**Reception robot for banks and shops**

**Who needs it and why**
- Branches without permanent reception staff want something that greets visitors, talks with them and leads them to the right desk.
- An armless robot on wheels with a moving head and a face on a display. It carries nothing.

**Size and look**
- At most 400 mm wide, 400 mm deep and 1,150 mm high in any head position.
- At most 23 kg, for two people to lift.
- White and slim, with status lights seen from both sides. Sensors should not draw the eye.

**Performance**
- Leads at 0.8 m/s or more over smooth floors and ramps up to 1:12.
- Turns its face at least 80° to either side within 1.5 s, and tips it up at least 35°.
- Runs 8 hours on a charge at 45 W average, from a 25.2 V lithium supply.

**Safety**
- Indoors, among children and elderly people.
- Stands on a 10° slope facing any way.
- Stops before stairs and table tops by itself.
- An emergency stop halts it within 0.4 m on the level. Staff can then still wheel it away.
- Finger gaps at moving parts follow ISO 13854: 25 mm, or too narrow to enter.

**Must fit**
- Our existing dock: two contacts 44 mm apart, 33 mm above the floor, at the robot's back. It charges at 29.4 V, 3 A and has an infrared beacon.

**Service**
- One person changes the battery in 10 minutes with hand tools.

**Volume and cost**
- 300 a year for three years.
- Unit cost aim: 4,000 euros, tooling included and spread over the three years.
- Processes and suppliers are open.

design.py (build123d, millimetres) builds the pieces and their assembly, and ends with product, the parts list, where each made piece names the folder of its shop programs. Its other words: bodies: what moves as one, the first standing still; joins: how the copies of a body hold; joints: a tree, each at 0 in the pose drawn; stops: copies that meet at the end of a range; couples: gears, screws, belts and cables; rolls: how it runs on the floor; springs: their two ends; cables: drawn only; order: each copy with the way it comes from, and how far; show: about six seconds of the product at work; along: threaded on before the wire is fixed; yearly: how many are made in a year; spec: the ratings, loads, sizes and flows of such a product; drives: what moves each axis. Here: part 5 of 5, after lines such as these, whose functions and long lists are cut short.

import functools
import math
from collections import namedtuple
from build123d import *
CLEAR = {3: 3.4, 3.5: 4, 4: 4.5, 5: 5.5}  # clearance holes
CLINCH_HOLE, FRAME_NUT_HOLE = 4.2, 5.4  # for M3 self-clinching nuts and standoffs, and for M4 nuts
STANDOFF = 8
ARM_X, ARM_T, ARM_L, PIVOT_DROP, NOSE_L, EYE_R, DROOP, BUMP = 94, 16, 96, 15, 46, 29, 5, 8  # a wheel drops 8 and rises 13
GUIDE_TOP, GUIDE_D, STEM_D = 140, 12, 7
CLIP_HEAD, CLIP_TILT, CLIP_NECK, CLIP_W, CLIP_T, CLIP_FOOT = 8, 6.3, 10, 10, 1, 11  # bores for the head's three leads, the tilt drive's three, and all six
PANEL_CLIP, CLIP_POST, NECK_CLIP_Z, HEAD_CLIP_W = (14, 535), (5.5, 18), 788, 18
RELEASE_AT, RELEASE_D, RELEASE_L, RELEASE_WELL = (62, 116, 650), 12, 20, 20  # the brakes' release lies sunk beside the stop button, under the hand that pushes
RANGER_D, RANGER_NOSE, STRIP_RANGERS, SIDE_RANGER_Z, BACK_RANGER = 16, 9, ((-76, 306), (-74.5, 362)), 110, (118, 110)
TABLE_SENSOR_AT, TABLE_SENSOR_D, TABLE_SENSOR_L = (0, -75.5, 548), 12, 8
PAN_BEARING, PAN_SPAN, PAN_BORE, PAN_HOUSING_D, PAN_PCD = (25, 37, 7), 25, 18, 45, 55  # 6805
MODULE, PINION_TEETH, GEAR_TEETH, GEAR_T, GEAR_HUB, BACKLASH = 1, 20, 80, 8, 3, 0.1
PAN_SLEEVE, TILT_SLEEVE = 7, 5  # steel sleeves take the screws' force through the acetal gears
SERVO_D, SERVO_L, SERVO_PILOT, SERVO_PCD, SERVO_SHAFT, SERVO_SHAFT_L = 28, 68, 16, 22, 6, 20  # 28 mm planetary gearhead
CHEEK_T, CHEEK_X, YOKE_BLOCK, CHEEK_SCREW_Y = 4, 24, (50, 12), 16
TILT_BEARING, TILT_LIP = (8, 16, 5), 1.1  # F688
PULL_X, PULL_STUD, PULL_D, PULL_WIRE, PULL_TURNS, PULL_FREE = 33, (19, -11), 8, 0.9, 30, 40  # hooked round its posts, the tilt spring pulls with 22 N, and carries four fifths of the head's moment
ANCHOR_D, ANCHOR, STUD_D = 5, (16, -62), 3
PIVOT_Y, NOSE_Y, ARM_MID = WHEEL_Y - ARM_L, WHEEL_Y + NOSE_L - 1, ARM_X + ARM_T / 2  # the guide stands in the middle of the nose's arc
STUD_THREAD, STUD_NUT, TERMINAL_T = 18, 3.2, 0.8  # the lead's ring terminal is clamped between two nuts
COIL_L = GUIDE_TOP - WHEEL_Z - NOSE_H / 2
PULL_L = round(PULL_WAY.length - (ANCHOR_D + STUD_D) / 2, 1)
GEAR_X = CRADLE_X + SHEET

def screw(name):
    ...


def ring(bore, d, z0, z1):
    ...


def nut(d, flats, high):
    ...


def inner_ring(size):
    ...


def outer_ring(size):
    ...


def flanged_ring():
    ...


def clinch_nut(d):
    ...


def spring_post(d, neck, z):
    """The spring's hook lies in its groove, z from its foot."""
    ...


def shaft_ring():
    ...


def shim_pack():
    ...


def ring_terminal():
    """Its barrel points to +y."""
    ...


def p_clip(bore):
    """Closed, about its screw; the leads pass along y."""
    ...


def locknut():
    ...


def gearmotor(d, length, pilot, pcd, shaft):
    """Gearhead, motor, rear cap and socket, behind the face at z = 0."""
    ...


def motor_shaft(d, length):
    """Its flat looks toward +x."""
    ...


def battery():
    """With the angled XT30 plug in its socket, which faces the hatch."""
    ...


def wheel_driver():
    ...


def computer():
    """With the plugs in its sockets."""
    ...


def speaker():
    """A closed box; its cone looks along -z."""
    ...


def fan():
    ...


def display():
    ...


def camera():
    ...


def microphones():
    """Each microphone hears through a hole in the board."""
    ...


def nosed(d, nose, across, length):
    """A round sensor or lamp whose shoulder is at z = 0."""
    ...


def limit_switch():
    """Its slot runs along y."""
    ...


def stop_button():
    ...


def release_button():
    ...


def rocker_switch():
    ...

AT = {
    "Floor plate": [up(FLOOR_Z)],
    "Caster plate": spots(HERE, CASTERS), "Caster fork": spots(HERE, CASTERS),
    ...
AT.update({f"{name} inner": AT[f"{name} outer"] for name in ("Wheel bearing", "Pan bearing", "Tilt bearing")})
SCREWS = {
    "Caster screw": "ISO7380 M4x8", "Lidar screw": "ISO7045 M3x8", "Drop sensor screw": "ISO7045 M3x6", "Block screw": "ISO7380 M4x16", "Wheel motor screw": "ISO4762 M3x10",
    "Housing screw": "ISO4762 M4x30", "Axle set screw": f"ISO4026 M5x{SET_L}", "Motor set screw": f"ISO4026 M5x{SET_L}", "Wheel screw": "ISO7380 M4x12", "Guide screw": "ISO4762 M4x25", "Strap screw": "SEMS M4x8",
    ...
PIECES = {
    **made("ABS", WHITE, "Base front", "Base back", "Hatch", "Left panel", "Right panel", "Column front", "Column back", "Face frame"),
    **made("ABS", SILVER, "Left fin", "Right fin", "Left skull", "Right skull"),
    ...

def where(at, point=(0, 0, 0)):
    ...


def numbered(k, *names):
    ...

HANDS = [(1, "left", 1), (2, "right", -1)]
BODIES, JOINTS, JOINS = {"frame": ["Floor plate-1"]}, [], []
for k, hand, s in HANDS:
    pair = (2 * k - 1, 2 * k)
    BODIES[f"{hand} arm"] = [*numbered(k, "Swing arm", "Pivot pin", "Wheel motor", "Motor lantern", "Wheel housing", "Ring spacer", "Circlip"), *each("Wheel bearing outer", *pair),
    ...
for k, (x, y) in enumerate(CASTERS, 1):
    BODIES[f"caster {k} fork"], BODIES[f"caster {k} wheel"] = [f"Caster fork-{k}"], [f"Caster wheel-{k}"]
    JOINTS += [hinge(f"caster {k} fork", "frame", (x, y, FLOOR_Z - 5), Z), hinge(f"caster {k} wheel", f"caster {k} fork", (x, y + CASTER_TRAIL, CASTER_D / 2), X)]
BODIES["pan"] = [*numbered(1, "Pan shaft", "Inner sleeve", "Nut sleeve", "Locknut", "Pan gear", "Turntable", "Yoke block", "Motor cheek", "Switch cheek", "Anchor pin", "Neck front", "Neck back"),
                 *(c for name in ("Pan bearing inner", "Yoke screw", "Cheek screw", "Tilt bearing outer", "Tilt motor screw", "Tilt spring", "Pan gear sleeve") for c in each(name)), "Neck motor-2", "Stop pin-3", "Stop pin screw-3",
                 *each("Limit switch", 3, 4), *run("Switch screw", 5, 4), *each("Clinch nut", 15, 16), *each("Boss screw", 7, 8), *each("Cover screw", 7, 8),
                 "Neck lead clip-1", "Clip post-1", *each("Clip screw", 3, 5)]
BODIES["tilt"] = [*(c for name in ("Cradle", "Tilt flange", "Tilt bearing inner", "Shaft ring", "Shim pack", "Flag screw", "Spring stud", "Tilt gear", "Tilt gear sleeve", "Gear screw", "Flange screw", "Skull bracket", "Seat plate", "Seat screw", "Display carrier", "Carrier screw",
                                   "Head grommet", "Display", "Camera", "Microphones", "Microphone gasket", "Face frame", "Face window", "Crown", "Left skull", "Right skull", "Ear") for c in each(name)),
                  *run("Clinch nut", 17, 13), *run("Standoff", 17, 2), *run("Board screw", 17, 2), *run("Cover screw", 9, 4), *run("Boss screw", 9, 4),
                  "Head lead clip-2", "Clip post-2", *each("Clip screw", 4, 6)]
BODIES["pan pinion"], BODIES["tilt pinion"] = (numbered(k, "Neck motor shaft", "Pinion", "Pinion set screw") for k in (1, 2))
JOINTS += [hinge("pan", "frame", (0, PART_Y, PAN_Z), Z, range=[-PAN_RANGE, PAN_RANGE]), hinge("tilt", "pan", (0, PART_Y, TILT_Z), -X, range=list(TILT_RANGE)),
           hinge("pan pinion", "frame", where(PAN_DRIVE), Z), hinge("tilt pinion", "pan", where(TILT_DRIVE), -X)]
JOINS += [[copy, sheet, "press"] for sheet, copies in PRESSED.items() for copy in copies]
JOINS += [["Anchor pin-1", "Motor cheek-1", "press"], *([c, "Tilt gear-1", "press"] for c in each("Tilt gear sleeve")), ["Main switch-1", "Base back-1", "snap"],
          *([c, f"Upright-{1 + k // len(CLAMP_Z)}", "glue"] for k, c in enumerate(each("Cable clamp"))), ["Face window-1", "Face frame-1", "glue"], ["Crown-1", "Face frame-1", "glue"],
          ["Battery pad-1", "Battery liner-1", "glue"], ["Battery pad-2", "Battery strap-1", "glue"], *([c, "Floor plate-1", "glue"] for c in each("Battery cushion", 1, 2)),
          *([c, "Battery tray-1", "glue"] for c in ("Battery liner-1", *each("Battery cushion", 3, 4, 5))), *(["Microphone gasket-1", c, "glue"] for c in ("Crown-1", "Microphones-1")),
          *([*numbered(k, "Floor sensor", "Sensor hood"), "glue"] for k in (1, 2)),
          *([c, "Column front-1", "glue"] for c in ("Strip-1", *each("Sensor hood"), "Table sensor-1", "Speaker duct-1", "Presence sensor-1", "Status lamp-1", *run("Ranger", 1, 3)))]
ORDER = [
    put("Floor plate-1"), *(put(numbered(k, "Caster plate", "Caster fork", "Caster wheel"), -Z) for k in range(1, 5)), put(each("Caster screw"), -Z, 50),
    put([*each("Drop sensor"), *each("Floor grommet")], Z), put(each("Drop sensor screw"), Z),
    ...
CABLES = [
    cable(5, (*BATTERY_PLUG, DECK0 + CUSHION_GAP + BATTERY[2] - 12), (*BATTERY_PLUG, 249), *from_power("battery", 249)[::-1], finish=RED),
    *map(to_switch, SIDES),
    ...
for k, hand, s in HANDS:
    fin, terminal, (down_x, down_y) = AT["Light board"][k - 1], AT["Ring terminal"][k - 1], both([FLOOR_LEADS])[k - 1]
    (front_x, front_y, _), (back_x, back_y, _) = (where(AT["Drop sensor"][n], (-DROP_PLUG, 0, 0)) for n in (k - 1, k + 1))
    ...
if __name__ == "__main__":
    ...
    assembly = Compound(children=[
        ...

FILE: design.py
        *[at * p_clip(CLIP_TILT) for at in AT["Tilt lead clip"]],  # Tilt lead clip
        *[at * p_clip(CLIP_NECK) for at in AT["Neck lead clip"]],  # Neck lead clip
        *[at * nut(3, *CLIP_POST) for at in AT["Clip post"]],  # Clip post
        *[at * ring(4.3, 16, 0, 1.2) for at in AT["Wheel washer"]],  # Wheel washer
        *[at * battery() for at in AT["Battery"]],  # Battery
        *[at * nut(4, 7, STUD_NUT) for at in AT["Stud nut"]],  # Stud nut
        *[at * ring_terminal() for at in AT["Ring terminal"]],  # Ring terminal
        *[at * ring(3, CLINCH_HOLE, 0, STANDOFF) for at in AT["Standoff"]],  # Standoff
        *[at * clinch_nut(3) for at in AT["Clinch nut"]],  # Clinch nut
        *[at * clinch_nut(4) for at in AT["Frame nut"]],  # Frame nut
        *[at * wheel_driver() for at in AT["Wheel driver"]],  # Wheel driver
        *[at * computer() for at in AT["Computer"]],  # Computer
        *[at * speaker() for at in AT["Speaker"]],  # Speaker
        *[at * fan() for at in AT["Fan"]],  # Fan
        *[at * outer_ring(PAN_BEARING) for at in AT["Pan bearing outer"]],  # Pan bearing outer
        *[at * inner_ring(PAN_BEARING) for at in AT["Pan bearing inner"]],  # Pan bearing inner
        *[at * locknut() for at in AT["Locknut"]],  # Locknut
        *[at * gearmotor(SERVO_D, SERVO_L, SERVO_PILOT, SERVO_PCD, SERVO_SHAFT) for at in AT["Neck motor"]],  # Neck motor
        *[at * motor_shaft(SERVO_SHAFT, SERVO_SHAFT_L) for at in AT["Neck motor shaft"]],  # Neck motor shaft
        *[at * limit_switch() for at in AT["Limit switch"]],  # Limit switch
        *[at * spring_post(ANCHOR_D, 3, PULL_X - CHEEK_X) for at in AT["Anchor pin"]],  # Anchor pin
        *[at * flanged_ring() for at in AT["Tilt bearing outer"]],  # Tilt bearing outer
        *[at * inner_ring(TILT_BEARING) for at in AT["Tilt bearing inner"]],  # Tilt bearing inner
        *[at * shaft_ring() for at in AT["Shaft ring"]],  # Shaft ring
        *[at * shim_pack() for at in AT["Shim pack"]],  # Shim pack
        *[at * spring_post(STUD_D, 2, GEAR_X - PULL_X) for at in AT["Spring stud"]],  # Spring stud
        *[at * ring(CLEAR[4], PAN_SLEEVE - 0.05, 0, GEAR_T + GEAR_HUB) for at in AT["Pan gear sleeve"]],  # Pan gear sleeve
        *[at * ring(3.2, TILT_SLEEVE + 0.06, 0, GEAR_T) for at in AT["Tilt gear sleeve"]],  # Tilt gear sleeve
        *[at * display() for at in AT["Display"]],  # Display
        *[at * camera() for at in AT["Camera"]],  # Camera
        *[at * microphones() for at in AT["Microphones"]],  # Microphones
        *[at * nosed(RANGER_D - 0.1, RANGER_NOSE, 19, 14) for at in AT["Ranger"]],  # Ranger
        *[at * nosed(10, 8, 13, 8) for at in AT["Presence sensor"]],  # Presence sensor
        *[at * nosed(TABLE_SENSOR_D - 0.1, TABLE_SENSOR_L, 15, TABLE_SENSOR_L) for at in AT["Table sensor"]],  # Table sensor
        *[at * nosed(3, 12.5, 6, 6) for at in AT["Status lamp"]],  # Status lamp
        *[at * rocker_switch() for at in AT["Main switch"]],  # Main switch
        *[at * release_button() for at in AT["Release switch"]],  # Release switch
        *[at * nut(RELEASE_D, 14, 2.5) for at in AT["Release switch nut"]],  # Release switch nut
        *[at * stop_button() for at in AT["Stop button"]],  # Stop button
        *[at * nut(16, 19, 3) for at in AT["Stop button nut"]],  # Stop button nut
        *[at * screw(SCREWS["Caster screw"]) for at in AT["Caster screw"]],  # Caster screw
        *[at * screw(SCREWS["Lidar screw"]) for at in AT["Lidar screw"]],  # Lidar screw
        *[at * screw(SCREWS["Drop sensor screw"]) for at in AT["Drop sensor screw"]],  # Drop sensor screw
        *[at * screw(SCREWS["Block screw"]) for at in AT["Block screw"]],  # Block screw
        *[at * screw(SCREWS["Wheel motor screw"]) for at in AT["Wheel motor screw"]],  # Wheel motor screw
        *[at * screw(SCREWS["Housing screw"]) for at in AT["Housing screw"]],  # Housing screw
        *[at * screw(SCREWS["Axle set screw"]) for at in AT["Axle set screw"]],  # Axle set screw
        *[at * screw(SCREWS["Motor set screw"]) for at in AT["Motor set screw"]],  # Motor set screw
        *[at * screw(SCREWS["Wheel screw"]) for at in AT["Wheel screw"]],  # Wheel screw
        *[at * screw(SCREWS["Guide screw"]) for at in AT["Guide screw"]],  # Guide screw
        *[at * screw(SCREWS["Strap screw"]) for at in AT["Strap screw"]],  # Strap screw
        *[at * screw(SCREWS["Contact screw"]) for at in AT["Contact screw"]],  # Contact screw
        *[at * screw(SCREWS["Upright screw"]) for at in AT["Upright screw"]],  # Upright screw
        *[at * screw(SCREWS["Frame screw"]) for at in AT["Frame screw"]],  # Frame screw
        *[at * screw(SCREWS["Board screw"]) for at in AT["Board screw"]],  # Board screw
        *[at * screw(SCREWS["Speaker screw"]) for at in AT["Speaker screw"]],  # Speaker screw
        *[at * screw(SCREWS["Fan screw"]) for at in AT["Fan screw"]],  # Fan screw
        *[at * screw(SCREWS["Retainer screw"]) for at in AT["Retainer screw"]],  # Retainer screw
        *[at * screw(SCREWS["Pinion set screw"]) for at in AT["Pinion set screw"]],  # Pinion set screw
        *[at * screw(SCREWS["Pan motor screw"]) for at in AT["Pan motor screw"]],  # Pan motor screw
        *[at * screw(SCREWS["Tilt motor screw"]) for at in AT["Tilt motor screw"]],  # Tilt motor screw
        *[at * screw(SCREWS["Stop pin screw"]) for at in AT["Stop pin screw"]],  # Stop pin screw
        *[at * screw(SCREWS["Switch screw"]) for at in AT["Switch screw"]],  # Switch screw
        *[at * screw(SCREWS["Yoke screw"]) for at in AT["Yoke screw"]],  # Yoke screw
        *[at * screw(SCREWS["Cheek screw"]) for at in AT["Cheek screw"]],  # Cheek screw
        *[at * screw(SCREWS["Gear screw"]) for at in AT["Gear screw"]],  # Gear screw
        *[at * screw(SCREWS["Flange screw"]) for at in AT["Flange screw"]],  # Flange screw
        *[at * screw(SCREWS["Seat screw"]) for at in AT["Seat screw"]],  # Seat screw
        *[at * screw(SCREWS["Carrier screw"]) for at in AT["Carrier screw"]],  # Carrier screw
        *[at * screw(SCREWS["Lug screw"]) for at in AT["Lug screw"]],  # Lug screw
        *[at * screw(SCREWS["Boss screw"]) for at in AT["Boss screw"]],  # Boss screw
        *[at * screw(SCREWS["Cover screw"]) for at in AT["Cover screw"]],  # Cover screw
        *[at * screw(SCREWS["Hatch screw"]) for at in AT["Hatch screw"]],  # Hatch screw
        *[at * screw(SCREWS["Fin screw"]) for at in AT["Fin screw"]],  # Fin screw
        *[at * screw(SCREWS["Flag screw"]) for at in AT["Flag screw"]],  # Flag screw
        *[at * screw(SCREWS["Window screw"]) for at in AT["Window screw"]],  # Window screw
        *[at * screw(SCREWS["Clip screw"]) for at in AT["Clip screw"]],  # Clip screw
    ])

RATIO = GEAR_TEETH / PINION_TEETH

product = {
    "name": "Reception robot",
    "yearly": 300,
    "pieces": PIECES,
    "bodies": BODIES,
    "joins": JOINS,
    "joints": JOINTS,
    "stops": [{"joint": f"{hand} arm", "at": at, "between": numbered(k, "Swing arm", stop)} for k, hand, _ in HANDS for at, stop in ((-DROOP, "Stop collar"), (BUMP, "Spring guide"))],
    "couples": [{"follows": "pan pinion", "drive": "pan", "ratio": -RATIO, "between": ["Pinion-1", "Pan gear-1"]},
                {"follows": "tilt pinion", "drive": "tilt", "ratio": -RATIO, "between": ["Pinion-2", "Tilt gear-1"]}],
    # springs close the wheels' brakes when the power goes; the neck's gearheads and the tilt spring hold the head without one
    "drives": [*({"joint": f"{hand} wheel", "by": numbered(k, "Wheel motor", "Wheel motor shaft"), "rated": 2.1, "peak": 5, "speed": 680, "brake": True} for k, hand, _ in HANDS),
               *({"joint": joint, "by": numbered(k, "Neck motor", "Neck motor shaft"), "rated": 1.9, "peak": 4, "speed": speed} for k, joint, speed in ((1, "pan", 90), (2, "tilt", 60)))],
    "rolls": {"along": [0, -1, 0], "wheels": [*([f"{hand} wheel", f"Tyre-{k}"] for k, hand, _ in HANDS), *([f"caster {k} wheel", f"Caster wheel-{k}"] for k in range(1, 5))]},
    "springs": [*({"copy": f"Wheel spring-{k}", "from": [f"{hand} arm", [s * ARM_MID, NOSE_Y, GUIDE_TOP - COIL_L]], "to": ["frame", [s * ARM_MID, NOSE_Y, GUIDE_TOP]]} for k, hand, s in HANDS),
                {"copy": "Tilt spring-1", "from": ["pan", where(AT["Tilt spring"][0])], "to": ["tilt", where(AT["Tilt spring"][0], (0, 0, PULL_L))]}],
    "cables": CABLES,
    "order": ORDER,
    "show": [{"move": {"roll": 400}, "seconds": 1.5}, {"move": {"pan": -70, "tilt": 10}, "seconds": 1}, {"move": {"pan": 60}, "seconds": 1.3},
             {"move": {"pan": -25, "tilt": 35}, "light": True, "seconds": 1}, {"move": {"tilt": -2}, "seconds": 0.7}, {"move": {"roll": 700, "pan": 0, "tilt": 0}, "seconds": 1.2}],
    "spec": {"size": [352, 357, 1000], "grams": 20000, "volts": 25.2, "watts": 45, "run_hours": 8},
}
